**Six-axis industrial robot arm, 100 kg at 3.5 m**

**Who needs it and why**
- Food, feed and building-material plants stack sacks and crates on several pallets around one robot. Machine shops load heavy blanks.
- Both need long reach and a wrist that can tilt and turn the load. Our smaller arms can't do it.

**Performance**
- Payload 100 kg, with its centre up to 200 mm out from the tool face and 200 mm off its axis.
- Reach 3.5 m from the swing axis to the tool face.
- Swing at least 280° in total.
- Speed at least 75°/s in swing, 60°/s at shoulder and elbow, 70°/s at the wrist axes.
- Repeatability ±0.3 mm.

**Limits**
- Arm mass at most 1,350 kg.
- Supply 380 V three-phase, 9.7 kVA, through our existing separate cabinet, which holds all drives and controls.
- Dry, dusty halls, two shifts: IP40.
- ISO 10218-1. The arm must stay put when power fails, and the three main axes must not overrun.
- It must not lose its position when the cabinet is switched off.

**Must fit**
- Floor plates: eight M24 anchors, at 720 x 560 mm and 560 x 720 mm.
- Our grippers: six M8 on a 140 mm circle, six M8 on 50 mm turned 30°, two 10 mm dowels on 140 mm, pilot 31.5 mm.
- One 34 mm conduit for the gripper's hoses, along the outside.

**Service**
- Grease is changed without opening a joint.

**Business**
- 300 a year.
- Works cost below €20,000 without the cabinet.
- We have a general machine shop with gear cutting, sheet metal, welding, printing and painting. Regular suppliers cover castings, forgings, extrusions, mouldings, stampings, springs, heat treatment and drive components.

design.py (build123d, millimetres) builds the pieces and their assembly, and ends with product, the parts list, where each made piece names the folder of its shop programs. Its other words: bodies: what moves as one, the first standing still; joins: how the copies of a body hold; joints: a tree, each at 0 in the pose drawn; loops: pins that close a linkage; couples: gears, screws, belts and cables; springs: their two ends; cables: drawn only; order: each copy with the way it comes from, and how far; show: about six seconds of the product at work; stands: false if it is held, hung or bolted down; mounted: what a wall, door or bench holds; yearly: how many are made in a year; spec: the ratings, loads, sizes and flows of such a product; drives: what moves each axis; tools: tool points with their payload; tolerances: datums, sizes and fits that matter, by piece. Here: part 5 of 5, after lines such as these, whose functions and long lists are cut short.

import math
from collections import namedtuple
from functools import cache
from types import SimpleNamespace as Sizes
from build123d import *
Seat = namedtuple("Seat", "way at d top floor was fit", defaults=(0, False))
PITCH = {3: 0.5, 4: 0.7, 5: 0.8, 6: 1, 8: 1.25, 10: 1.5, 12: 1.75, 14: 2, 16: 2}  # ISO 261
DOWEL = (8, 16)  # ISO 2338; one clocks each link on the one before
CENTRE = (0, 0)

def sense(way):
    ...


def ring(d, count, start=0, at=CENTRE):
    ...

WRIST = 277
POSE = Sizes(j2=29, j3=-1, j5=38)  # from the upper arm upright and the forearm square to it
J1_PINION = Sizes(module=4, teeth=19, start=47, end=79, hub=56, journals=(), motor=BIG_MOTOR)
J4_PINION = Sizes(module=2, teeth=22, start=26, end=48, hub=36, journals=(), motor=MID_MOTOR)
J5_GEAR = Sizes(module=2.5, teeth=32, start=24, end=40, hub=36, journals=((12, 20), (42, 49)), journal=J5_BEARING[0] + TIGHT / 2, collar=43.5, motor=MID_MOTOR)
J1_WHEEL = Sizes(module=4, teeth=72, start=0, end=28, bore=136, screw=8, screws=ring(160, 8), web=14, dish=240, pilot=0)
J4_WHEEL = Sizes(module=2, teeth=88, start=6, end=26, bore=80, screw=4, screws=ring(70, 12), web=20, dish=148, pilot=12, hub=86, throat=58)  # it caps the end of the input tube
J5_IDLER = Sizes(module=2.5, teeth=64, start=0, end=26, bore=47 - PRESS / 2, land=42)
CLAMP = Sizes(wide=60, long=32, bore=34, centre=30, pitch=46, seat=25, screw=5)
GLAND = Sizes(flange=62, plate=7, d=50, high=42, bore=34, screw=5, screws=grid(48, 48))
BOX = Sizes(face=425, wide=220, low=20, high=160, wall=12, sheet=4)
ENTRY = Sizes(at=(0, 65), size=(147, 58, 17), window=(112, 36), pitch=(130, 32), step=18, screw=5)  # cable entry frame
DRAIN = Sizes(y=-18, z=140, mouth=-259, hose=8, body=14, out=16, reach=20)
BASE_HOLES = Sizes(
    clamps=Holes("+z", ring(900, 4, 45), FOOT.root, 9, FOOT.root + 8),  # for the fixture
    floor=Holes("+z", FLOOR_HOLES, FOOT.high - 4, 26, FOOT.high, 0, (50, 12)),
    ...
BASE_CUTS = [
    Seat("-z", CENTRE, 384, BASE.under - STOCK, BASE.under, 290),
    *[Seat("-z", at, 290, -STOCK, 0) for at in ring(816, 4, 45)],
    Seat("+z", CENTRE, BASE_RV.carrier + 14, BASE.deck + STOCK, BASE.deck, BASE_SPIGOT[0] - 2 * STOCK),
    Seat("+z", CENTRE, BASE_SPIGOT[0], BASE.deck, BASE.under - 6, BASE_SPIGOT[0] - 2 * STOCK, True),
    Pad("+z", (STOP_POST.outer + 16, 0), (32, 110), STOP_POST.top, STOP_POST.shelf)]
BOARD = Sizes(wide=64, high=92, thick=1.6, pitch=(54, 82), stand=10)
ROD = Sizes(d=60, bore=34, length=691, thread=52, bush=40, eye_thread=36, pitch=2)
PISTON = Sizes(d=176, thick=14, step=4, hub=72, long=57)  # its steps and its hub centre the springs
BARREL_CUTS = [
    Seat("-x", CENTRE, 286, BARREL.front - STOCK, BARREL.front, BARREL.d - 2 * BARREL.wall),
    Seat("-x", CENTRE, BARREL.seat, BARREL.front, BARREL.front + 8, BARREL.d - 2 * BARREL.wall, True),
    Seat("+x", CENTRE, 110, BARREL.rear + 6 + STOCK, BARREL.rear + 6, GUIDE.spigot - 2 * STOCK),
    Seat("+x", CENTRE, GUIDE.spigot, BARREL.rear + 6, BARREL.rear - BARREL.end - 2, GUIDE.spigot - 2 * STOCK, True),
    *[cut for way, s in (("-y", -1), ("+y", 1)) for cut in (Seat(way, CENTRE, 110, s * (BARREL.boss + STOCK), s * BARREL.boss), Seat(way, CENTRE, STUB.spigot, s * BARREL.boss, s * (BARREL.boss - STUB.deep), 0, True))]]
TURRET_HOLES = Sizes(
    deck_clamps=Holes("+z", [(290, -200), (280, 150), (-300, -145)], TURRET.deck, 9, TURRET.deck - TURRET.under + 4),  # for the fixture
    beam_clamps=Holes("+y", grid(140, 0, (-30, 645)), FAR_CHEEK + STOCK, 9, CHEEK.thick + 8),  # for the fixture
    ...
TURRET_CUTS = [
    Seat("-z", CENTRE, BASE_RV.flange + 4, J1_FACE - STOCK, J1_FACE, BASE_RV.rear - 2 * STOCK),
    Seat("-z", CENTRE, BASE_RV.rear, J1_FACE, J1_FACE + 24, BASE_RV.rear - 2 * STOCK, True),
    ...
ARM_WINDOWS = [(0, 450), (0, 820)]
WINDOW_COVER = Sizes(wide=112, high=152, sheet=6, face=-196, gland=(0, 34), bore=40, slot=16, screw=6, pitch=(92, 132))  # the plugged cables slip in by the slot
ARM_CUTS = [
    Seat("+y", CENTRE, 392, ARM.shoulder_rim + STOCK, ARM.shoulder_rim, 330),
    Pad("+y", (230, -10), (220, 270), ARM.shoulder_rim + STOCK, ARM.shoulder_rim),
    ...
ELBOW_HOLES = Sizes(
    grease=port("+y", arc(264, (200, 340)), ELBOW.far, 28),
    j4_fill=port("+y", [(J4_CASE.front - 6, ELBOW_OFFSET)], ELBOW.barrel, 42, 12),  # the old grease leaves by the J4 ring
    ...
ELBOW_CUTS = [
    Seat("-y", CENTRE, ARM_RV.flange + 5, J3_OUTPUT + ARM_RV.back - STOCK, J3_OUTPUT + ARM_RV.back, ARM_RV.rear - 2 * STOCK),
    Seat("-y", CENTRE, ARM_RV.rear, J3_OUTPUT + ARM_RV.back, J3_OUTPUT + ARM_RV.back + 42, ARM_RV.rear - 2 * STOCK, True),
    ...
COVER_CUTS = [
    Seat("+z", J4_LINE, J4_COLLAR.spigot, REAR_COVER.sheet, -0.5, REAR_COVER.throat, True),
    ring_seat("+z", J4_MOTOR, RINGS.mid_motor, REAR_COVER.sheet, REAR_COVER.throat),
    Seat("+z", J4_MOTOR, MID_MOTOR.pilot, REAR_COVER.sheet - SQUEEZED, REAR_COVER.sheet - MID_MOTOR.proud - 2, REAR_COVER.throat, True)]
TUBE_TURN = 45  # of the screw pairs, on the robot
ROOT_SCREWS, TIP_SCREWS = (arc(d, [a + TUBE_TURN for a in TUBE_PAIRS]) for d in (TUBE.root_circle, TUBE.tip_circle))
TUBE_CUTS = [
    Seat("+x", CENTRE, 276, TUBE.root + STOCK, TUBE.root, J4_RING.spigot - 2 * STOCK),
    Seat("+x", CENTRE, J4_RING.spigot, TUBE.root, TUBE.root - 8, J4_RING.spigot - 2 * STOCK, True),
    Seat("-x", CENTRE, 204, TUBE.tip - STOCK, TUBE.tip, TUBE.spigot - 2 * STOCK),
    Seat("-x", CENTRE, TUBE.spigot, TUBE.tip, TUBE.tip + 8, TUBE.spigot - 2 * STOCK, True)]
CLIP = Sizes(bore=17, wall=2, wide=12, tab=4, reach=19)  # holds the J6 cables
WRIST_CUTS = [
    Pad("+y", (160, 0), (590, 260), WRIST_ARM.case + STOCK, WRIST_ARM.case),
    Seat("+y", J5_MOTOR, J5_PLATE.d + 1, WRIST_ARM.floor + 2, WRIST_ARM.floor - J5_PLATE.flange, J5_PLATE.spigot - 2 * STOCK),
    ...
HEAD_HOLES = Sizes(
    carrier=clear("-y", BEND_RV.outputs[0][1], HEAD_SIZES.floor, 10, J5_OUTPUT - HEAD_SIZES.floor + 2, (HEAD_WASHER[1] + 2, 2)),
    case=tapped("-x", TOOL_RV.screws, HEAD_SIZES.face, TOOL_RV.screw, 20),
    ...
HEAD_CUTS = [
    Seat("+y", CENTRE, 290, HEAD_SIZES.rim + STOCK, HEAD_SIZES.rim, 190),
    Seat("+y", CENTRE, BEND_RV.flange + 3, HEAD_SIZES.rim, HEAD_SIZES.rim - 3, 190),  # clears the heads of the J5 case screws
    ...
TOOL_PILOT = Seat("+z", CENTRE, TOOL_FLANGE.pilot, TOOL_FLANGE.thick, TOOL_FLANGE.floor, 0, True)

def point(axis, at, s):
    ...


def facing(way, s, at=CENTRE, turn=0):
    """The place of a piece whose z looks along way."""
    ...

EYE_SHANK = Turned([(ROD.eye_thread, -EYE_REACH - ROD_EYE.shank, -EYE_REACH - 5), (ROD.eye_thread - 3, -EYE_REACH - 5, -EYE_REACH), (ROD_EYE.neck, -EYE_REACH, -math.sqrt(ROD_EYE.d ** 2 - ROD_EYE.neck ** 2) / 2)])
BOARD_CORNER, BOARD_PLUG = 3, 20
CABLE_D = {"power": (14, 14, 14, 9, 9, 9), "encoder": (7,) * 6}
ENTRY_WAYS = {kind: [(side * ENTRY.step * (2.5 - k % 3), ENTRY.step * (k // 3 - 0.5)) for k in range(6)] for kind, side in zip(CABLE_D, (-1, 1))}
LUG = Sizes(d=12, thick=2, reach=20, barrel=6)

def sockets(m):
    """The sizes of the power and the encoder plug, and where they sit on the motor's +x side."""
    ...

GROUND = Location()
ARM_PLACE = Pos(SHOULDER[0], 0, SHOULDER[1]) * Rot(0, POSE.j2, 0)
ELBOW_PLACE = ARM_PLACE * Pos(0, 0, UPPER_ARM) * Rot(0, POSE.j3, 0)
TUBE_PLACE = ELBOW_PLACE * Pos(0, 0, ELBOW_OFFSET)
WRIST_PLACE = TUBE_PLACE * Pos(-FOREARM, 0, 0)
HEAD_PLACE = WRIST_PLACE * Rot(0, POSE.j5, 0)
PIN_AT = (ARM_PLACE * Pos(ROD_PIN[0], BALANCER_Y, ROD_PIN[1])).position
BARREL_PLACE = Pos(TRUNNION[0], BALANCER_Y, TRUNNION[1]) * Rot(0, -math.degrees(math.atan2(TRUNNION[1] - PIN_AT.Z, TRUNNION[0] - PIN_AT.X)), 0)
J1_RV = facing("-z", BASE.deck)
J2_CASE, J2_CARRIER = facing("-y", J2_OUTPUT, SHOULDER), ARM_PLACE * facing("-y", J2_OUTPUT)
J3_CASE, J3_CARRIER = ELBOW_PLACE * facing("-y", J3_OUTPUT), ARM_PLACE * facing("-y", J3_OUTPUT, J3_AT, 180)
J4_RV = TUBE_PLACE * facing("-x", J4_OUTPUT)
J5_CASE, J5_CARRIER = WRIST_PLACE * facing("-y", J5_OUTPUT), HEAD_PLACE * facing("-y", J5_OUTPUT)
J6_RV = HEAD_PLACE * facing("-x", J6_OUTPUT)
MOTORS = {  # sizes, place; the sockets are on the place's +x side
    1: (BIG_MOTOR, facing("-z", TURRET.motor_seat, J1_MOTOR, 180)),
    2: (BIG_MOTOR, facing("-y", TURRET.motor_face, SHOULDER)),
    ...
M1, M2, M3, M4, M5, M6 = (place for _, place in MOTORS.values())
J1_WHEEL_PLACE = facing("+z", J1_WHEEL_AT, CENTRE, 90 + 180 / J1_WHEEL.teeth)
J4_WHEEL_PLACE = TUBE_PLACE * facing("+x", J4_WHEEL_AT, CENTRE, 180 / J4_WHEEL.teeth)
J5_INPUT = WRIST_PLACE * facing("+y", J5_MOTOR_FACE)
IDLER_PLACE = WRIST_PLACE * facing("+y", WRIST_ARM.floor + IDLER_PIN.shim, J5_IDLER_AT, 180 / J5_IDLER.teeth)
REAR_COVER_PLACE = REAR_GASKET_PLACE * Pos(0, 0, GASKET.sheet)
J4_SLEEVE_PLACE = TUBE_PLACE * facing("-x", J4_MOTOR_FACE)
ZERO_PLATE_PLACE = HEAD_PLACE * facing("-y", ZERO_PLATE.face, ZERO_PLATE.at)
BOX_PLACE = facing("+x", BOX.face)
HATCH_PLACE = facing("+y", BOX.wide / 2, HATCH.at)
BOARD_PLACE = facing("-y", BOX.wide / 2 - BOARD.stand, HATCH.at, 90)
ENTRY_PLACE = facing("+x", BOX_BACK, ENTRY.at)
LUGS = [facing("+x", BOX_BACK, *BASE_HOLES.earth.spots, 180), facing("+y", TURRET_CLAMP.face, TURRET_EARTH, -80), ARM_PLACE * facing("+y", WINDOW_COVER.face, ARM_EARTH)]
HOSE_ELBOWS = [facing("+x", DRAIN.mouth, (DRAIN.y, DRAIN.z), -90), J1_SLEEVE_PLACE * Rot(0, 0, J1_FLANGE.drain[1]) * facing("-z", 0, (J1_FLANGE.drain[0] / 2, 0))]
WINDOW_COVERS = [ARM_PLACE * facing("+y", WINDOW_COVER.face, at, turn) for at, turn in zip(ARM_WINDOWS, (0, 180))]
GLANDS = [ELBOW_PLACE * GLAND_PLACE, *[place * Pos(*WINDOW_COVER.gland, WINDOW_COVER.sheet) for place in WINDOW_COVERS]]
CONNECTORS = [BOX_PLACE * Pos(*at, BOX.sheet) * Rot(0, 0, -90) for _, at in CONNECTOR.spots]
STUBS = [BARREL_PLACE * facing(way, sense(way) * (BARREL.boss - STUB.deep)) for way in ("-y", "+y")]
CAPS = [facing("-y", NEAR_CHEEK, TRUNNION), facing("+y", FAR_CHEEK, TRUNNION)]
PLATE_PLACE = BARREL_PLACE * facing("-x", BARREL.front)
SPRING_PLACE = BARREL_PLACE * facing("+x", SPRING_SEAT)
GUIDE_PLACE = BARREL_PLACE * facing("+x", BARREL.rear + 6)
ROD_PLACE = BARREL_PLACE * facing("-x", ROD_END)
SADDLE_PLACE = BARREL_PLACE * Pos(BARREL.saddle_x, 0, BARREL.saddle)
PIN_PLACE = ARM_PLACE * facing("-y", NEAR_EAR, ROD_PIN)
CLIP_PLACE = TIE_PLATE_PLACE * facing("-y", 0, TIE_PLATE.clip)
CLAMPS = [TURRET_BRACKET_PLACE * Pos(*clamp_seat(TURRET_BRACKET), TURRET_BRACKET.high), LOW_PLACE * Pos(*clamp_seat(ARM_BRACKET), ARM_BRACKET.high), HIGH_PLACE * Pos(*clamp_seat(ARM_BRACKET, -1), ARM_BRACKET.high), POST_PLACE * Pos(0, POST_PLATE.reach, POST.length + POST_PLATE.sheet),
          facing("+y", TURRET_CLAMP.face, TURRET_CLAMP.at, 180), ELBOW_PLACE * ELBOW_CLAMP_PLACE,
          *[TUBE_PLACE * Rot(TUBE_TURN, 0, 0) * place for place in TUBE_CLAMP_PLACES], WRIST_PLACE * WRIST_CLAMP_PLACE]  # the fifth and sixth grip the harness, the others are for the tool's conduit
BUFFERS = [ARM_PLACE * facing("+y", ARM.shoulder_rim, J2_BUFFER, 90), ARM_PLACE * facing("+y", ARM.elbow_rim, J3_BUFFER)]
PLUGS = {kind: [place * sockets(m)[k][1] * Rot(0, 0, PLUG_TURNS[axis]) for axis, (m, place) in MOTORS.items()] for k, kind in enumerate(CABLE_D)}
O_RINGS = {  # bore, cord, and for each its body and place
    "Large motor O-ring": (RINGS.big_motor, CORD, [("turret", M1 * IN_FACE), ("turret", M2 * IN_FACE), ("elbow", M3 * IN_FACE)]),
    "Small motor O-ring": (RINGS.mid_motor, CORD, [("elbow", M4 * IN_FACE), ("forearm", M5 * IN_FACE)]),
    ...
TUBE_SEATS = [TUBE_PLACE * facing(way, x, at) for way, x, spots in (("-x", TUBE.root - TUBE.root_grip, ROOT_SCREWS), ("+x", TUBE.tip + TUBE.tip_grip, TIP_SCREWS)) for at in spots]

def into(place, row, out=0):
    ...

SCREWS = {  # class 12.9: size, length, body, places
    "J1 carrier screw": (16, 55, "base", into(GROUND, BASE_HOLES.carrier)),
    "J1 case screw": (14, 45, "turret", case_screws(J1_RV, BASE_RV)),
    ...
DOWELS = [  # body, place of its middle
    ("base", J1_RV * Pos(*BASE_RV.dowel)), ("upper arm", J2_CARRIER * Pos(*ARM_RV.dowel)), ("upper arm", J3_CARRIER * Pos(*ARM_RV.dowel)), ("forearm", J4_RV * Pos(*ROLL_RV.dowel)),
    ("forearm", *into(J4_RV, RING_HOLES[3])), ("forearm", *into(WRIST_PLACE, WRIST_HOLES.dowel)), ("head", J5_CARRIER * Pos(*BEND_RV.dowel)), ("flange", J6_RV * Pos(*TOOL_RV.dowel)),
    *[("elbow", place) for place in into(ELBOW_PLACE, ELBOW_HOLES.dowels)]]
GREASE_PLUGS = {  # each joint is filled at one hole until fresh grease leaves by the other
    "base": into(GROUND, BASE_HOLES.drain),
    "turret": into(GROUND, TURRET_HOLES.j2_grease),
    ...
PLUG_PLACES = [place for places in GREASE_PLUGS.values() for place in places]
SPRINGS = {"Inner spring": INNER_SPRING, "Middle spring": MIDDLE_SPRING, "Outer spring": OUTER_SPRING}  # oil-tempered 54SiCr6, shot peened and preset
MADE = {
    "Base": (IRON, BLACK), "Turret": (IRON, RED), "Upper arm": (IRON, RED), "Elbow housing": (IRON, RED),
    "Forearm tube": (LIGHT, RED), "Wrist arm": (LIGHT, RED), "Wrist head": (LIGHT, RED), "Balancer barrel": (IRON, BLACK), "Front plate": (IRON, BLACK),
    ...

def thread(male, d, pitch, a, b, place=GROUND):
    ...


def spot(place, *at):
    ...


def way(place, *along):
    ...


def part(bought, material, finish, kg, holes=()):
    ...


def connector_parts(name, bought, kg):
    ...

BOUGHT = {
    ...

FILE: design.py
    "Cable clip": part("rubber-lined cable clip DIN 3016, 17 x 12", "steel", "black rubber", 0.012),
    "Earth lug": part("earth ring terminal M6 with serrated washer", "copper", "zinc steel", 0.005),
    "Hose elbow": part("push-in elbow M10 x 1 for a hose of 8", "brass", "brass", 0.025, [thread(True, 10, 1, 0, -8)]),
    "Tube washer": part("hardened washer ISO 7092 13 x 20 x 2", "steel", "zinc steel", 0.003), "Head washer": part("hardened washer ISO 7089 10.5 x 20 x 2", "steel", "zinc steel", 0.004),
    **connector_parts("Main connector", "modular heavy-duty panel connector, size 24 B, 1000 V 70 A, with locking lever", 0.5),
    **connector_parts("Connector", "modular heavy-duty panel connector, size 10 B, 500 V 16 A, with locking lever", 0.25),
    "Board spacer": part("hexagon spacer M3 x 10, male and female", "brass", "brass", 0.002, [thread(True, 3, PITCH[3], 0, -BOX.sheet), thread(False, 3, PITCH[3], BOARD.stand, 3)]),
    "Conduit clamp": part("two-part conduit clamp NW 29", "PA6", "black plastic", 0.06), "Conduit gland": part("flanged gland NW 29 with a split grommet and cord grip", "PA6", "black plastic", 0.06),
    "Harness gland": part("two-part flanged gland NW 29 with a lining bush, split grommet and cord grip", "PA6", "black plastic", 0.065),
    "Stop buffer": part("stop buffer 70 x 36 x 36, polyurethane on a steel core", "steel", "black rubber", 0.4),  # core and skin are one solid
    "Dowel": {"bought": f"ISO2338 {DOWEL[0]}x{DOWEL[1]}", "finish": "steel"},
    "Grease plug": part("taper plug DIN 906 M10 x 1, with thread sealant", "steel", "zinc steel", 0.004, [thread(True, 10, 1, 0, -8)]),
    "Grease nipple": part("long grease nipple M10 x 1", "steel", "zinc steel", 0.05, [thread(True, 10, 1, 0, -10)]),
    **{name: {"bought": f"ISO4762 M{d}x{length}", "finish": "zinc steel"} for name, (d, length, _, _) in SCREWS.items()}}
PIECES = {**{name: {"folder": name.lower().replace(" ", "_"), "material": material, "finish": finish} for name, (material, finish) in MADE.items()}, **BOUGHT}
PIECES["Piston"]["threads"] = [thread(False, ROD.thread, ROD.pitch, 0, PISTON.long)]
PIECES["Piston rod"]["threads"] = [thread(True, ROD.thread, ROD.pitch, 0, PISTON.long - 5), thread(False, ROD.eye_thread, ROD.pitch, ROD.length, ROD.length - 46)]
PIECES["Rod eye"]["threads"] = [thread(True, ROD.eye_thread, ROD.pitch, *EYE_SHANK.outside[0][1:])]


def each(name, *numbers):
    return [f"{name}-{k}" for k in numbers or range(1, len(SCREWS[name][3]) + 1)]


def one(*names):
    return [f"{name}-1" for name in names]


def case_of(name, k=1):
    return [f"{name} {p}-{k}" for p in ("case", "lip seal", "O-ring")]


def carrier_of(name, k=1):
    return [f"{name} carrier-{k}", *each(f"{name} main bearing", 2 * k - 1, 2 * k), *each(f"{name} cycloid disc", 2 * k - 1, 2 * k)]


def frame_of(name, k=1):
    return [*[f"{name} {p}-{k}" for p in ("frame", "stator", "brake", "encoder")], *each(f"{name} bearing", 2 * k - 1, 2 * k)]


def plugs(*axes):
    return [f"Main power plug-{k}" if k <= 3 else f"Power plug-{k - 3}" for k in axes] + each("Encoder plug", *axes)


HEAD_WASHERS = each("Head washer", *range(1, len(HEAD_HOLES.carrier.spots) + 1))
BODIES = {
    "base": [*one("Base", "J1 sleeve", "J1 sleeve flange", "Connector plate", "Battery board", "J1 crush buffer"), *carrier_of("J1 reducer")],
    "turret": [*one("Turret", "J1 input bearing outer ring", "J1 sleeve seal", "Turret bracket", "Eye plate"), *each("Conduit clamp", 1, 5), *case_of("J1 reducer"), *case_of("Arm reducer"), *frame_of("Main motor"), *frame_of("Main motor", 2), *plugs(1, 2),
               *each("Trunnion cap", 1, 2), *each("Trunnion bearing outer ring", 1, 2), *each("Grease nipple", 1, 2), "Earth lug-2"],
    "upper arm": [*one("Upper arm", "Rod pin", "Pin spacer", "Eye bearing inner ring", "Low bracket", "High bracket", "Clamp post", "Post plate"), *carrier_of("Arm reducer"), *carrier_of("Arm reducer", 2), *each("Conduit clamp", 2, 3, 4), *each("Stop buffer", 1, 2), *each("Window cover", 1, 2), *each("Harness gland", 1, 2), "Earth lug-3"],
    "elbow": [*one("Elbow housing", "Rear cover", "Rear cover gasket", "J4 sleeve", "J4 sleeve collar", "J4 input bearing outer ring", "J4 sleeve bearing inner ring", "Conduit gland"), *each("J4 input seal", 1, 2), *case_of("Arm reducer", 2), *case_of("J4 reducer"), *frame_of("Elbow motor"), *frame_of("Forearm motor"), *plugs(3, 4), "Conduit clamp-6", *each("J4 edge grommet", 1, 2)],
    "forearm": [*one("J4 ring", "J4 sleeve seal", "Forearm tube", "Wrist arm", "J5 motor plate", "Side cover", "Tie plate", "Cable clip", "Idler pin", "J5 bearing bridge", "J4 sleeve bearing outer ring"), *each("J5 input bearing outer ring", 1, 2), *carrier_of("J4 reducer"), *case_of("J5 reducer"), *frame_of("Forearm motor", 2), *plugs(5), *each("Tube washer", *range(1, len(TUBE_SEATS) + 1)), *each("Idler shim", 1, 2), *each("Conduit clamp", 7, 8, 9), *each("Idler bearing inner ring", 1, 2)],
    "head": [*one("Wrist head", "J6 motor plate", "J6 input seal", "Zero plate"), *HEAD_WASHERS, *carrier_of("J5 reducer"), *case_of("J6 reducer"), *frame_of("Flange motor"), *plugs(6)],
    "flange": [*one("Tool flange"), *carrier_of("J6 reducer")],
    "barrel": [*one("Balancer barrel", "Front plate", "Front bush", "Wiper ring", "Rod wiper", "Guide bar", "Guide cap", "Saddle strap", "Outer spring guide", "Inner spring guide", *SPRINGS), *each("Trunnion", 1, 2), *each("Trunnion bearing inner ring", 1, 2)],
    "rod": one("Piston rod", "Piston", "Rod bush", "Rod eye", "Eye bearing outer ring"),
    "J1 input": one("J1 reducer input gear", "J1 wheel", "J1 input bearing inner ring"),
    "J1 rotor": one("Main motor rotor", "J1 pinion", "Large end washer"),
    "J2 rotor": ["Main motor rotor-2", "Arm reducer input gear-1"],
    "J3 rotor": ["Elbow motor rotor-1", "Arm reducer input gear-2"],
    "J4 input": one("J4 reducer input gear", "J4 wheel", "J4 input bearing inner ring"),
    "J4 rotor": one("Forearm motor rotor", "J4 pinion", "End washer"),
    "J5 input": ["J5 reducer input gear-1", "J5 gear-2", "End washer-3", *each("J5 input bearing inner ring", 1, 2)],
    "J5 idler": ["J5 idler-1", *each("Idler bearing outer ring", 1, 2)],
    "J5 rotor": ["Forearm motor rotor-2", "J5 gear-1", "End washer-2"],
    "J6 rotor": one("Flange motor rotor", "J6 reducer input gear")}
for name, (_, _, body, _) in SCREWS.items():
    BODIES[body] += each(name)
for k, (body, _) in enumerate(DOWELS, 1):
    BODIES[body] += each("Dowel", k)
for k, body in enumerate((body for body, places in GREASE_PLUGS.items() for _ in places), 1):
    BODIES[body] += each("Grease plug", k)
for name, (_, _, seals) in O_RINGS.items():
    for k, (body, _) in enumerate(seals, 1):
        BODIES[body] += each(name, k)


def hinge(name, on, moves, place, limits=None, pose=0):
    return {"name": name, "type": "hinge", "on": on, "moves": moves, "at": spot(place, 0, 0, 0), "axis": way(place, 0, 0, 1), **({"range": [v - pose for v in limits]} if limits else {})}


OVER = Rot(180, 0, 0)
JOINTS = [
    hinge("J1", "base", "turret", J1_RV * OVER, (-160, 160)),
    hinge("J2", "turret", "upper arm", J2_CASE * OVER, (-75, 30), POSE.j2),
    hinge("J3", "upper arm", "elbow", J3_CASE * OVER, (-80, 85), POSE.j3),
    hinge("J4", "elbow", "forearm", J4_RV, (-180, 180)),
    hinge("J5", "forearm", "head", J5_CASE * OVER, (-95, 95), POSE.j5),
    hinge("J6", "head", "flange", J6_RV, (-360, 360)),
    hinge("balancer swing", "turret", "barrel", BARREL_PLACE * facing("+y", 0)),
    {"name": "balancer stroke", "type": "slide", "on": "barrel", "moves": "rod", "at": spot(PLATE_PLACE, 0, 0, 0), "axis": way(PLATE_PLACE, 0, 0, 1)},  # it has no range of its own: the upper arm draws it 245 over the range of J2, and the stops of J2 end it
    hinge("J1 input", "turret", "J1 input", J1_WHEEL_PLACE), hinge("J1 rotor", "turret", "J1 rotor", M1 * OVER),
    hinge("J2 rotor", "turret", "J2 rotor", M2 * OVER), hinge("J3 rotor", "elbow", "J3 rotor", M3 * OVER),
    hinge("J4 input", "elbow", "J4 input", J4_WHEEL_PLACE * OVER), hinge("J4 rotor", "elbow", "J4 rotor", M4),
    hinge("J5 input", "forearm", "J5 input", J5_INPUT), hinge("J5 idler", "forearm", "J5 idler", IDLER_PLACE), hinge("J5 rotor", "forearm", "J5 rotor", M5),
    hinge("J6 rotor", "head", "J6 rotor", M6)]


def through(follows, drive, ratio, name, k=1):
    return {"follows": follows, "drive": drive, "ratio": ratio, "between": [f"{name} input gear-{k}", f"{name} carrier-{k}"], "unit": True}


COUPLES = [
    through("J1 input", "J1", -37.34, "J1 reducer"), {"follows": "J1 rotor", "drive": "J1 input", "ratio": -J1_WHEEL.teeth / J1_PINION.teeth, "between": one("J1 pinion", "J1 wheel")},
    through("J2 rotor", "J2", 171, "Arm reducer"), through("J3 rotor", "J3", -171, "Arm reducer", 2),
    through("J4 input", "J4", 36.75, "J4 reducer"), {"follows": "J4 rotor", "drive": "J4 input", "ratio": -J4_WHEEL.teeth / J4_PINION.teeth, "between": one("J4 pinion", "J4 wheel")},
    through("J5 input", "J5", 121, "J5 reducer"), {"follows": "J5 idler", "drive": "J5 input", "ratio": -J5_GEAR.teeth / J5_IDLER.teeth, "between": ["J5 idler-1", "J5 gear-2"]},
    {"follows": "J5 rotor", "drive": "J5 idler", "ratio": -J5_IDLER.teeth / J5_GEAR.teeth, "between": ["J5 gear-1", "J5 idler-1"]},
    through("J6 rotor", "J6", 105, "J6 reducer")]


def drive(joint, name, k, rated, peak, speed):
    """Motor torque x ratio x 0.85, and no more than the reducer bears."""
    return {"joint": joint, "by": [f"{name} stator-{k}", f"{name} rotor-{k}"], "rated": rated, "peak": peak, "speed": speed, "brake": True}


def put(copies, place=GROUND, along=(0, 0, 1), travel=150):
    return {"put": copies, "from": way(place, *along), "travel": travel}


def fasten(*names):
    """A step for each way that these screws go in."""
    steps = {}
    for name in names:
        _, length, _, places = SCREWS[name]
        for copy, place in zip(each(name), places):
            steps.setdefault(tuple(round(v, 3) for v in way(place, 0, 0, 1)), put([], place, travel=length + 25))["put"].append(copy)
    return list(steps.values())


def through_pocket(name, first):
    """Each pair of these screws, and its washers before it, is laid into its pockets from the side."""
    _, length, _, places = SCREWS[name]
    return [{"put": each(piece, start + 2 * k + 1, start + 2 * k + 2), "path": [[v * back for v in way(places[0], 0, 0, 1)], [v * 60 for v in way(TUBE_PLACE * Rot(TUBE_TURN + 90 * k, 0, 0), 0, 1, 0)]]}
            for k in range(4) for piece, start, back in (("Tube washer", first, 2), (name, 0, length + 1))]


def group(name, *steps):
    return {"group": name, "steps": list(steps)}


def unit(name, k=1):
    return [*carrier_of(name, k), *case_of(name, k), f"{name} input gear-{k}"]


def servo(name, k=1):
    return [*frame_of(name, k), f"{name} rotor-{k}"]


def both(name, k=1):
    return [f"{name} inner ring-{k}", f"{name} outer ring-{k}"]


def pin_in(k):
    return put(each("Dowel", k), DOWELS[k - 1][1], travel=20)


def dowelled(name, dowel, k=1):
    """The reducer stands on the back of its carrier while its dowel is pressed in."""
    return [{"put": unit(name, k)}, pin_in(dowel)]


def seal(name, k, place, along=(0, 0, 1)):
    return put(each(name, k), place, along, 60)


def plug_in(k):
    return put(plugs(k), MOTORS[k][1], (1, 0, 0), 15)


DOWN = (0, 0, -1)
ORDER = [
    {"put": one("Base")}, put(one("J1 crush buffer")), *fasten("J1 buffer screw"), put(one("Hose elbow"), HOSE_ELBOWS[0], travel=15),
    put(one("Cable entry frame", "Earth lug"), BOX_PLACE), *fasten("Entry frame screw", "Earth screw"),
    group("J1 sleeve", {"put": one("J1 sleeve")}, put(one("J1 sleeve flange"), along=DOWN, travel=20), put(["Hose elbow-2"], along=DOWN, travel=20), put(one("J1 edge grommet"), along=DOWN, travel=30), put(one("J1 sleeve O-ring"), travel=240)),
    group("J1 drive", *dowelled("J1 reducer", 1), put(one("J1 wheel")), *fasten("J1 wheel screw, thread lock")),
    # The input gear is pressed into its bearing between two tubes, one through the carrier's bore and one through the seal's; the sleeve and the seal follow.
    group("turret", {"put": one("Turret")}, put(both("J1 input bearing"), along=DOWN), put(["@J1 drive"], along=DOWN, travel=200), *fasten("J1 case screw"),
          put(["@J1 sleeve"], along=DOWN, travel=260), *fasten("J1 sleeve screw"), put(one("J1 sleeve seal"), travel=40)),
    put(["@turret"]), *fasten("J1 carrier screw"), put(["J1 edge grommet-2"], travel=30), put(["Conduit clamp-5", "Earth lug-2"], CLAMPS[4]), *fasten("Turret harness screw", "Turret earth screw"),
    group("J1 motor", {"put": servo("Main motor")}, put(one("J1 pinion"), M1), put(one("Large end washer"), M1), *fasten("J1 pinion screw, thread lock")),
    seal("Large motor O-ring", 1, M1, DOWN), put(["@J1 motor"], travel=450), *fasten("J1 motor screw"), put(each("Grease nipple", 1, 2)),
    group("J2 reducer", *dowelled("Arm reducer", 2)), put(["@J2 reducer"], J2_CASE, travel=240), *fasten("J2 case screw"), seal("Large motor O-ring", 2, M2, DOWN), put(servo("Main motor", 2), M2, DOWN), *fasten("J2 motor screw"), *fasten("J2 draw screw, thread lock"),
    # The eye is screwed into the rod on the bench. It is pinned with the arm upright, while four long screws in the guide cap's holes push the piston 4 off its end wall;
    group("rod eye", {"put": one("Rod eye")}, put(both("Eye bearing"), along=(0, 1, 0)), put(each("Grease plug", len(PLUG_PLACES)), PLUG_PLACES[-1], travel=30)),
    group("upper arm", {"put": one("Upper arm")}, seal("Hub O-ring", 1, J2_CARRIER, DOWN), seal("Hub O-ring", 2, J3_CARRIER, DOWN), put([*each("Stop buffer", 1, 2), "Earth lug-3"], BUFFERS[0]), *fasten("Arm buffer screw", "Arm earth screw"),
          put(each("Window cover", 1, 2), WINDOW_COVERS[0]), *fasten("Window cover screw, thread lock"), put(each("Harness gland", 1, 2), WINDOW_COVERS[0]), *fasten("Arm gland screw, thread lock"),
          put(one("Pin spacer"), PIN_PLACE), put(["@rod eye"], GUIDE_PLACE), put(one("Rod pin"), PIN_PLACE), *fasten("Rod pin screw")),
    {"put": ["@upper arm"], "path": [[0, -50, 0], [0, 0, 700]]}, *fasten("J2 hub screw", "J2 large hub screw"),
    group("piston", {"put": one("Piston rod")}, put(one("Rod bush"), ROD_PLACE, DOWN), put(one("Piston"), ROD_PLACE, DOWN)),
    group("front plate", {"put": one("Front plate")}, put(one("Front bush"), PLATE_PLACE, DOWN), put(one("Inner spring guide"), PLATE_PLACE, DOWN, 20)),
    group("wiper", {"put": one("Wiper ring")}, put(one("Rod wiper"), PLATE_PLACE, travel=20)),
    group("guide", {"put": one("Guide cap")}, put(one("Guide bar"), GUIDE_PLACE, DOWN, 30), *fasten("Guide bar screw, thread lock")),
    # The springs are greased, and the front plate is closed on them in a guarded press.
    group("balancer", {"put": one("Balancer barrel")}, put(["@guide"], GUIDE_PLACE, travel=360), *fasten("Guide screw"), put(["@piston"], PLATE_PLACE, travel=700), put(one(*SPRINGS), PLATE_PLACE, travel=800),
          put(one("Outer spring guide"), PLATE_PLACE, travel=380), put(["@front plate"], PLATE_PLACE, travel=450), *fasten("Front plate screw"), put(["@wiper"], PLATE_PLACE), *fasten("Wiper ring screw"), put(one("Saddle strap"), SADDLE_PLACE), *fasten("Saddle screw")),
    put(["@balancer"], GUIDE_PLACE, travel=1100),
    *[step for k, place in enumerate(STUBS, 1) for step in (group(f"trunnion {k}", {"put": each("Trunnion", k)}, put(both("Trunnion bearing", k), place)), put([f"@trunnion {k}"], place))], *fasten("Trunnion screw"),
    *[put(each("Trunnion cap", k), place) for k, place in enumerate(CAPS, 1)], *fasten("Trunnion cap screw"),
    group("J4 motor", {"put": servo("Forearm motor")}, put(one("J4 pinion"), M4), put(one("End washer"), M4), *fasten("J4 pinion screw, thread lock")),
    group("J4 ring", {"put": one("J4 ring")}, put(both("J4 sleeve bearing"), J4_RV, travel=40), put(one("J4 sleeve seal"), J4_RV, travel=30), pin_in(5), seal("Output O-ring", 1, J4_RV, DOWN)),
    group("J4 sleeve", {"put": one("J4 sleeve")}, put(one("J4 sleeve collar"), REAR_COVER_PLACE, travel=30), put(one("J4 collar O-ring"), J4_SLEEVE_PLACE, travel=460), put(one("J4 edge grommet"), REAR_COVER_PLACE, travel=30)),
    group("J3 reducer", *dowelled("Arm reducer", 3, 2)), group("J4 reducer", *dowelled("J4 reducer", 4)),
    group("elbow", {"put": one("Elbow housing")}, put(["@J3 reducer"], J3_CASE, travel=240), *fasten("J3 case screw"),
          seal("Large motor O-ring", 3, M3, DOWN), put(servo("Elbow motor"), M3, DOWN), *fasten("J3 motor screw"), *fasten("J3 draw screw, thread lock"),
          put(["J4 input seal-1"], J4_RV), put(["J4 input seal-2"], REAR_COVER_PLACE), put(["@J4 reducer"], J4_RV, travel=400), *fasten("J4 case screw"), put(both("J4 input bearing"), REAR_COVER_PLACE),
          put(one("J4 wheel"), REAR_COVER_PLACE), *fasten("J4 wheel screw, thread lock"), pin_in(9), pin_in(10), put(one("Rear cover gasket"), REAR_COVER_PLACE), put(one("Rear cover"), REAR_COVER_PLACE), *fasten("Rear cover screw"), put(["@J4 ring"], J4_RV), *fasten("J4 ring screw"),
          put(["@J4 sleeve"], REAR_COVER_PLACE, travel=480), *fasten("J4 collar screw"), put(["J4 edge grommet-2"], J4_RV, travel=30),
          seal("Small motor O-ring", 1, M4, DOWN), put(["@J4 motor"], M4, DOWN), *fasten("J4 motor screw"),
          put(one("Conduit gland"), GLANDS[0]), *fasten("Gland screw"), put(["Conduit clamp-6"], CLAMPS[5]), *fasten("Elbow harness screw")),
    put(["@elbow"], J3_CASE, DOWN), *fasten("J3 hub screw", "J3 large hub screw"),
    group("J5 input gear", {"put": ["J5 gear-2"]}, put(both("J5 input bearing"), M5, DOWN, 30)), group("J5 bridge", {"put": one("J5 bearing bridge")}, put(both("J5 input bearing", 2), M5, DOWN, 40)),
    # The reducer's seat is still open, so the press bears on the web and then on the gear's hub from behind.
    group("wrist arm", {"put": one("Wrist arm")}, pin_in(6), put(["@J5 input gear"], M5), put(["@J5 bridge"], M5), *fasten("J5 bridge screw, thread lock")),
    put(one("Forearm tube"), J4_RV), *through_pocket("Tube root screw", 0), put(["@wrist arm"], J4_RV), *through_pocket("Tube tip screw", len(ROOT_SCREWS)),
    put(one("Tie plate"), along=(0, -1, 0)), *fasten("Tie plate screw, thread lock"), put(one("Cable clip"), CLIP_PLACE), *fasten("Clip screw, thread lock"),
    group("J5 reducer", *dowelled("J5 reducer", 7)), put(["@J5 reducer"], J5_CASE), *fasten("J5 case screw"),
    group("J5 motor", {"put": one("J5 motor plate")}, seal("J5 plate O-ring", 1, M5, DOWN), seal("Small motor O-ring", 2, M5, DOWN), put(servo("Forearm motor", 2), M5, DOWN), *fasten("J5 motor screw"),
          put(["J5 gear-1"], M5), put(["End washer-2"], M5), *fasten("J5 pinion screw, thread lock")),
    put(["@J5 motor"], M5, travel=260), *fasten("J5 plate screw, thread lock"), put(["End washer-3"], M5), *fasten("J5 gear screw, thread lock"),
    group("idler", {"put": one("J5 idler")}, put(both("Idler bearing"), M5, DOWN), put(["Idler shim-2"], M5), put(both("Idler bearing", 2), M5), put(one("Idler pin"), M5), put(one("Idler shim"), M5, DOWN)),
    put(["@idler"], M5), *fasten("Idler screw"), put(one("Side cover"), M5), *fasten("Side cover screw"),
    group("head", {"put": one("Wrist head")}, seal("Output O-ring", 2, J5_CARRIER, DOWN)), put(["@head"], J5_CASE), put(HEAD_WASHERS, J5_CASE, travel=40), *fasten("Head screw"),
    group("J6 reducer", *dowelled("J6 reducer", 8)),
    group("J6 drive", {"put": one("J6 motor plate")}, put(one("J6 input seal"), M6, DOWN, 30), seal("J6 plate O-ring", 2, M6, DOWN), seal("J6 plate O-ring", 1, M6, DOWN),
          put(servo("Flange motor"), M6, DOWN), *fasten("J6 motor screw"), put(["@J6 reducer"], M6), *fasten("J6 draw screw, thread lock")),
    put(["@J6 drive"], J6_RV, travel=340), *fasten("J6 case screw"), group("flange", {"put": one("Tool flange")}, seal("Flange O-ring", 1, J6_RV, DOWN)), put(["@flange"], J6_RV), *fasten("Flange screw, thread lock"),
    put(one("Zero plate"), ZERO_PLATE_PLACE, travel=30), *fasten("Zero plate screw, thread lock"),
    *[plug_in(k) for k in MOTORS],
    *[put(each("Grease plug", k), place, travel=30) for k, place in enumerate(PLUG_PLACES[:-1], 1)],
    put(one("Turret bracket", "Eye plate", "Low bracket", "High bracket", "Clamp post"), J2_CASE), *fasten("Turret bracket screw, thread lock", "Eye plate screw", "Arm bracket screw, thread lock", "Post screw"),
    put(one("Post plate"), J2_CASE), *fasten("Post plate screw"), put(each("Conduit clamp", 1, 2, 3, 4), J2_CASE), *fasten("Turret clamp screw", "Arm clamp screw"),
    put(each("Conduit clamp", 7, 8, 9), TUBE_PLACE), *fasten("Forearm clamp screw"),
    group("connector plate", {"put": one("Connector plate")}, put(one("Main connector", "Main connector lever"), BOX_PLACE), *[put([f"Connector-{k}", f"Connector lever-{k}"], BOX_PLACE) for k in (1, 2)], *fasten("Connector screw")),
    put(["@connector plate"], BOX_PLACE), *fasten("Connector plate screw, thread lock"),
    group("hatch", {"put": one("Battery hatch")}, put(each("Board spacer", 1, 2, 3, 4), BOARD_PLACE), put(one("Battery board"), BOARD_PLACE), *fasten("Board screw, thread lock")),
    put(["@hatch"], HATCH_PLACE, travel=50), *fasten("Hatch screw")]

# Supply, all from the cabinet through the three connectors at the base (9.7 kVA at 380 V three-phase); its breaker and amplifiers protect these lines:
#   motor power, from one servo amplifier an axis, 400 V: J1 to J3 21 A (52 A for 3 s) on 4 x 4 mm2 and 70 A contacts, J4 to J6 5 A (15 A) on 4 x 1.5 mm2 and contacts of 16 A or more;
#   earth, from both power connectors to the base's earth screw, in each motor cable to that motor's frame and the link that carries it, and by a lead of 6 mm2 from the turret to the upper arm;
#   brakes, 24 V 1.3 A at most each from the amplifier's brake output, on a pair in the same motor cable;
#   encoders and thermal protectors, 5 V 0.2 A each and RS-485 from the amplifier, on the encoder cable;
#   encoder backup, 3.3 V 0.3 mA from the battery board's fused cell, on a pair in each encoder cable.
# The stop buttons and the gate switch act in the cabinet: two channels drop the contactors and the brake supply.
# The harness is made and tested with its plugs on: they pass the sleeves and the windows of the upper arm, and the covers, glands, grommets and clamps close round it afterwards.
# It twists in J1 and J4, and runs inside the upper arm and the forearm. Its free loops at J2, J3 and J5 are longer than the way at either end of their ranges
AROUND = ring(24, 7)
LANES = {"power": [(24, 0), (-24, 0), CENTRE, *AROUND[0:6:2]], "encoder": [(17, 17), (-17, 17), AROUND[6], *AROUND[1:6:2]]}
X, BACK, UP = (1, 0, 0), (-1, 0, 0), (0, 0, 1)


def station(body, place, at, along, lane=CENTRE, side=(0, 1, 0)):
    """A point of a cable; lane shifts it along side and square to it."""
    ahead = Vector(*along).normalized()
    wide = (Vector(*side) - ahead * ahead.dot(Vector(*side))).normalized()
    return [body, spot(place, *(Vector(*at) + wide * lane[0] + wide.cross(ahead) * lane[1])), way(place, *along)]


def clamped(body, place, lane):
    return [station(body, place, (0, end * CLAMP.long / 2, CLAMP.centre), (0, 1, 0), lane, X) for end in (-1, 1)]


def motor_cable(kind, axis):
    lane, k = LANES[kind][axis - 1], list(CABLE_D).index(kind)
    u, v = ENTRY_WAYS[kind][axis - 1]
    low, high = (z + side * WINDOW_COVER.gland[1] for (_, z), side in zip(ARM_WINDOWS, (-1, 1)))
    mouth = WINDOW_COVER.face + WINDOW_COVER.sheet + GLAND.high
    connector, contact = (2, (8 - 16 * (axis > 3), 17 - 17 * ((axis - 1) % 3))) if k else (0, (0, 22 * axis - 62)) if axis <= 3 else (1, (0, 17 * (axis - 5)))
    size = sockets(MOTORS[axis][0])[k][0]
    route = [station("base", CONNECTORS[connector], (*contact, -14), DOWN),
             station("base", ENTRY_PLACE, (u, v, ENTRY.size[2]), DOWN), station("base", ENTRY_PLACE, (u, v, -20), DOWN),
             station("base", GROUND, (150, 0, 46), BACK, lane), station("base", GROUND, (76, 0, 44), BACK, lane),
             station("base", GROUND, (0, 0, 125), UP, lane), station("turret", GROUND, (0, 0, 345), UP, lane, (1, 1, 0))]
    if axis == 1:
        route += [station("turret", GROUND, (-70, 62 + 6 * k, 520 + 30 * k), (-0.5, 0.4, 1))]
    if axis == 2:
        route += [station("turret", GROUND, (-120, 70 + 10 * k, 430 - 20 * k), (-1, 0.9, 0.2)), station("turret", GROUND, (-230, 260 + 30 * k, 460 - 10 * k), (-0.6, 1, 0.4))]
    if axis > 2:
        route += [station("turret", GROUND, (-120, 36, 470), (-1, 0.1, 0.5), lane, (1, 1, 1)), *clamped("turret", CLAMPS[4], lane),
                  station("turret", GROUND, (-110, 110, 800), (0.9, 0.4, 0.8), lane, (1, 0, -1)), station("upper arm", ARM_PLACE, (165, 105, 515), (-0.6, -0.8, 0.3), lane, (1, -1, 0)),
                  *[station("upper arm", ARM_PLACE, at, along, lane, X) for at, along in (((0, mouth, low), (0, -1, 0)), ((0, -205, low), (0, -1, 0)), ((0, -274, low + 72), UP), ((0, -278, high - 76), UP), ((0, -205, high), (0, 1, 0)), ((0, mouth, high), (0, 1, 0)))],
                  station("upper arm", ARM_PLACE, (120, 30, 735), (0.9, 0.5, 0), lane, (1, -1, 0)), station("elbow", ELBOW_PLACE, (185, 20, -300), (-0.5, -0.5, 1), lane, (0, 1, 0)), *clamped("elbow", CLAMPS[5], lane)]
    if axis == 3:
        route += [station("elbow", ELBOW_PLACE, (215, 30, -70), (0, 1, 0.1)), station("elbow", ELBOW_PLACE, (160 - 50 * k, 110 - 20 * k, -85 - 15 * k), (-0.8, 0.3, 0.3 * k - 0.3))]
    if axis > 3:
        route += [station("elbow", ELBOW_PLACE, (228, -40, 20), UP, lane)]
    if axis == 4:
        route += [station("elbow", ELBOW_PLACE, (160 + 20 * k, -5, 135), (-0.6, 0.6, 0.5))]
    if axis > 4:
        pair = (5 if axis == 5 else -5, 5 - 9 * k)
        route += [station("elbow", ELBOW_PLACE, (175, -15, 195), (-0.6, 0.15, 0.8), pair), station("elbow", TUBE_PLACE, (62, 0, 0), BACK, pair), station("elbow", TUBE_PLACE, (-428, 0, 0), BACK, pair),
                  station("forearm", WRIST_PLACE, (500, 0, 0), BACK, pair)]
    if axis == 5:
        route += [station("forearm", WRIST_PLACE, (370 - 20 * k, -15 - 30 * k, 10 * k - 50), (-1, 0.5, 0.5 * k))]
    if axis == 6:
        aside = 8 * k - 3.5
        route += [station("forearm", CLIP_PLACE, (0, CLIP.reach + aside, CLIP.bore / 2 + CLIP.wall), X), station("forearm", WRIST_PLACE, (268, -62, -10), (-0.5, -0.2, -1), (0, aside)),
                  station("forearm", WRIST_PLACE, (200, -70, -78), BACK, (0, aside)), station("forearm", WRIST_PLACE, (125, -72, 12), (-1, 0, 0.7), (0, aside))]
    route += [station(("turret", "turret", "elbow", "elbow", "forearm", "head")[axis - 1], PLUGS[kind][axis - 1], (size.reach, 0, size.out), BACK)]
    return {"d": CABLE_D[kind][axis - 1], "finish": "black rubber", "through": route}


def lug_end(body, place, along):
    return station(body, place, (LUG.reach, 0, LUG.barrel / 2 + 0.5), along)


EARTH = "#9acd32 plastic"
CABLES = [motor_cable(kind, axis) for kind in CABLE_D for axis in MOTORS]

CABLES += [
    {"d": 4, "finish": "black rubber", "through": [station("base", BOARD_PLACE, (BOARD_PLUG, 0, BOARD.thick), UP), station("base", CONNECTORS[2], (-8, 25, -14), UP)]},  # encoder backup
    *[{"d": 4, "finish": EARTH, "through": [station("base", CONNECTORS[k], (u, v, -14), DOWN), lug_end("base", LUGS[0], BACK)]} for k, u, v in ((0, -14, -53), (1, -13, -26))],
    {"d": 6, "finish": EARTH, "through": [  # earths the upper arm, beside the loop of the harness
        lug_end("turret", LUGS[1], X), station("turret", GROUND, (-215, 45, 745), (0.6, 0.7, 0.8)), station("turret", GROUND, (-126, 112, 822), (0.9, 0.4, 0.6)),
        station("upper arm", ARM_PLACE, (165, 105, 545), (-0.2, -0.8, 0.3)), station("upper arm", ARM_PLACE, (95, -130, 565), (-0.4, -1, 0)), lug_end("upper arm", LUGS[2], BACK)]},
    {"d": DRAIN.hose, "finish": "black plastic", "through": [  # the drain hose of J1
        station("base", HOSE_ELBOWS[1], (DRAIN.reach, 0, DRAIN.out), X), station("base", GROUND, (-135, -50, 62), (-1, 0.1, -0.3)), station("base", GROUND, (-205, -26, 46), (-1, 0.2, 0)),
        station("base", GROUND, (*BASE_HOLES.hose.spots[0], 86), UP), station("base", HOSE_ELBOWS[0], (DRAIN.reach, 0, DRAIN.out), BACK)]}]


def grease_way(place, fill, drain):
    """From under one plug to under the other."""
    ends = [spot(p, 0, 0, -18) for p in (into(place, fill)[0], into(place, drain)[-1])]
    return {"of": "grease", "bar": 0.3, "in": ends[0], "out": ends[1], "bore": 6}


def seats(cuts):
    return {"general": "ISO 2768-mK", "features": [{"at": list(point(cut.way[1], cut.at, cut.top - 2 * sense(cut.way))), "d": cut.d, "size": "H7" if cut.d <= 100 else "H8"} for cut in cuts if isinstance(cut, Seat) and cut.fit]}


product = {
    "name": "Six-axis industrial robot arm, 100 kg payload, 3.5 m reach",
    "yearly": 300,
    "pieces": PIECES,
    "bodies": BODIES,
    "joins": [["J1 sleeve-1", "J1 sleeve flange-1", "press"], ["J4 sleeve-1", "J4 sleeve collar-1", "press"],
              ["Side cover-1", "Wrist arm-1", "glue"],  # flange sealant under the screws, which is peeled off for service
              ["J4 sleeve bearing inner ring-1", "J4 sleeve-1", "glue"],  # it slides over the seal's land without scoring it, and retaining compound holds it
              ["Piston-1", "Piston rod-1", "glue"], ["Rod eye-1", "Piston rod-1", "glue"],  # thread lock, for the springs twist the rod
              # Seals, bushes, dowels and the rings on bought gears are drawn at their nominal sizes; their makers' oversize gives the grip
              *[[f"{axis} edge grommet-{k}", f"{axis} sleeve-1", "press"] for axis in ("J1", "J4") for k in (1, 2)], *[[copy, "Elbow housing-1", "press"] for copy in each("J4 input seal", 1, 2)], ["J6 input seal-1", "J6 motor plate-1", "press"],
              ["Rod wiper-1", "Wiper ring-1", "press"], ["J4 sleeve bearing outer ring-1", "J4 ring-1", "press"], ["J4 input bearing outer ring-1", "Elbow housing-1", "press"],
              ["J5 input bearing outer ring-1", "Wrist arm-1", "press"], ["J5 input bearing outer ring-2", "J5 bearing bridge-1", "press"],
              ["Front bush-1", "Front plate-1", "press"], ["Rod bush-1", "Piston rod-1", "press"], ["J1 sleeve seal-1", "Turret-1", "press"], ["J4 sleeve seal-1", "J4 ring-1", "press"], ["Eye bearing outer ring-1", "Rod eye-1", "press"],
              *[[copy, "J5 idler-1", "press"] for copy in each("Idler bearing outer ring", 1, 2)], *[[f"Trunnion bearing inner ring-{k}", f"Trunnion-{k}", "press"] for k in (1, 2)], ["J4 input bearing inner ring-1", "J4 reducer input gear-1", "press"],
              *[[f"Dowel-{k}", copy, "press"] for k, copy in enumerate([*one("J1 reducer carrier"), *each("Arm reducer carrier", 1, 2), *one("J4 reducer carrier", "J4 ring", "Wrist arm", "J5 reducer carrier", "J6 reducer carrier", "Elbow housing", "Elbow housing")], 1)],
              ["J1 input bearing outer ring-1", "Turret-1", "press"], ["J1 input bearing inner ring-1", "J1 reducer input gear-1", "press"], *[[copy, "J5 gear-2", "press"] for copy in each("J5 input bearing inner ring", 1, 2)]],
    "joints": JOINTS,
    "loops": [{"between": ["rod", "upper arm"], "at": spot(GROUND, *PIN_AT), "axis": [0, 1, 0]}],
    "couples": COUPLES,
    "springs": [{"copy": f"{name}-1", "from": ["barrel", spot(SPRING_PLACE, 0, 0, coil.front)], "to": ["rod", spot(ROD_PLACE, 0, 0, PISTON.thick + coil.rear)]} for name, coil in SPRINGS.items()],
    "drives": [drive("J1", "Main motor", 1, 4200, 10500, 85), drive("J2", "Main motor", 2, 4900, 12250, 70), drive("J3", "Elbow motor", 1, 4150, 10400, 70),
               drive("J4", "Forearm motor", 1, 960, 2450, 82), drive("J5", "Forearm motor", 2, 780, 1960, 99), drive("J6", "Flange motor", 1, 410, 1030, 124)],
    "tools": [{"on": "Tool flange-1", "at": spot(HEAD_PLACE, -WRIST, 0, 0), "payload_kg": 100}],
    "tolerances": {"Base": seats(BASE_CUTS), "Turret": seats(TURRET_CUTS), "Upper arm": seats(ARM_CUTS), "Elbow housing": seats(ELBOW_CUTS),
                   "Forearm tube": seats(TUBE_CUTS), "Wrist arm": seats(WRIST_CUTS), "Wrist head": seats(HEAD_CUTS), "Balancer barrel": seats(BARREL_CUTS), "Rear cover": seats(COVER_CUTS), "Tool flange": seats([TOOL_PILOT])},
    "cables": CABLES,
    "order": ORDER,
    "show": [{"move": {"J1": -40, "J2": -65, "J3": -12, "J5": -80}, "seconds": 1.6}, {"move": {"J2": -35, "J3": 0, "J4": 30, "J5": -100}, "seconds": 1},
             {"move": {"J1": 70, "J4": 0, "J6": 180}, "seconds": 1.6}, {"move": {"J2": -65, "J3": -12, "J5": -80}, "seconds": 1}, {"move": {"J1": 0, "J2": 0, "J3": 0, "J5": 0, "J6": 0}, "seconds": 1.6}],
    "stands": False,
    "mounted": ["Base-1"],  # on eight M24 anchors, which belong to the floor
    "spec": {"grams": 1187800, "volts": 380, "watts": 9710, "ip": 40,
             "flows": [grease_way(GROUND, TURRET_HOLES.j2_grease, TURRET_HOLES.j2_grease), grease_way(ELBOW_PLACE, ELBOW_HOLES.grease, ELBOW_HOLES.grease), grease_way(ELBOW_PLACE, ELBOW_HOLES.gear_fill, ELBOW_HOLES.gear_outlet)]}}
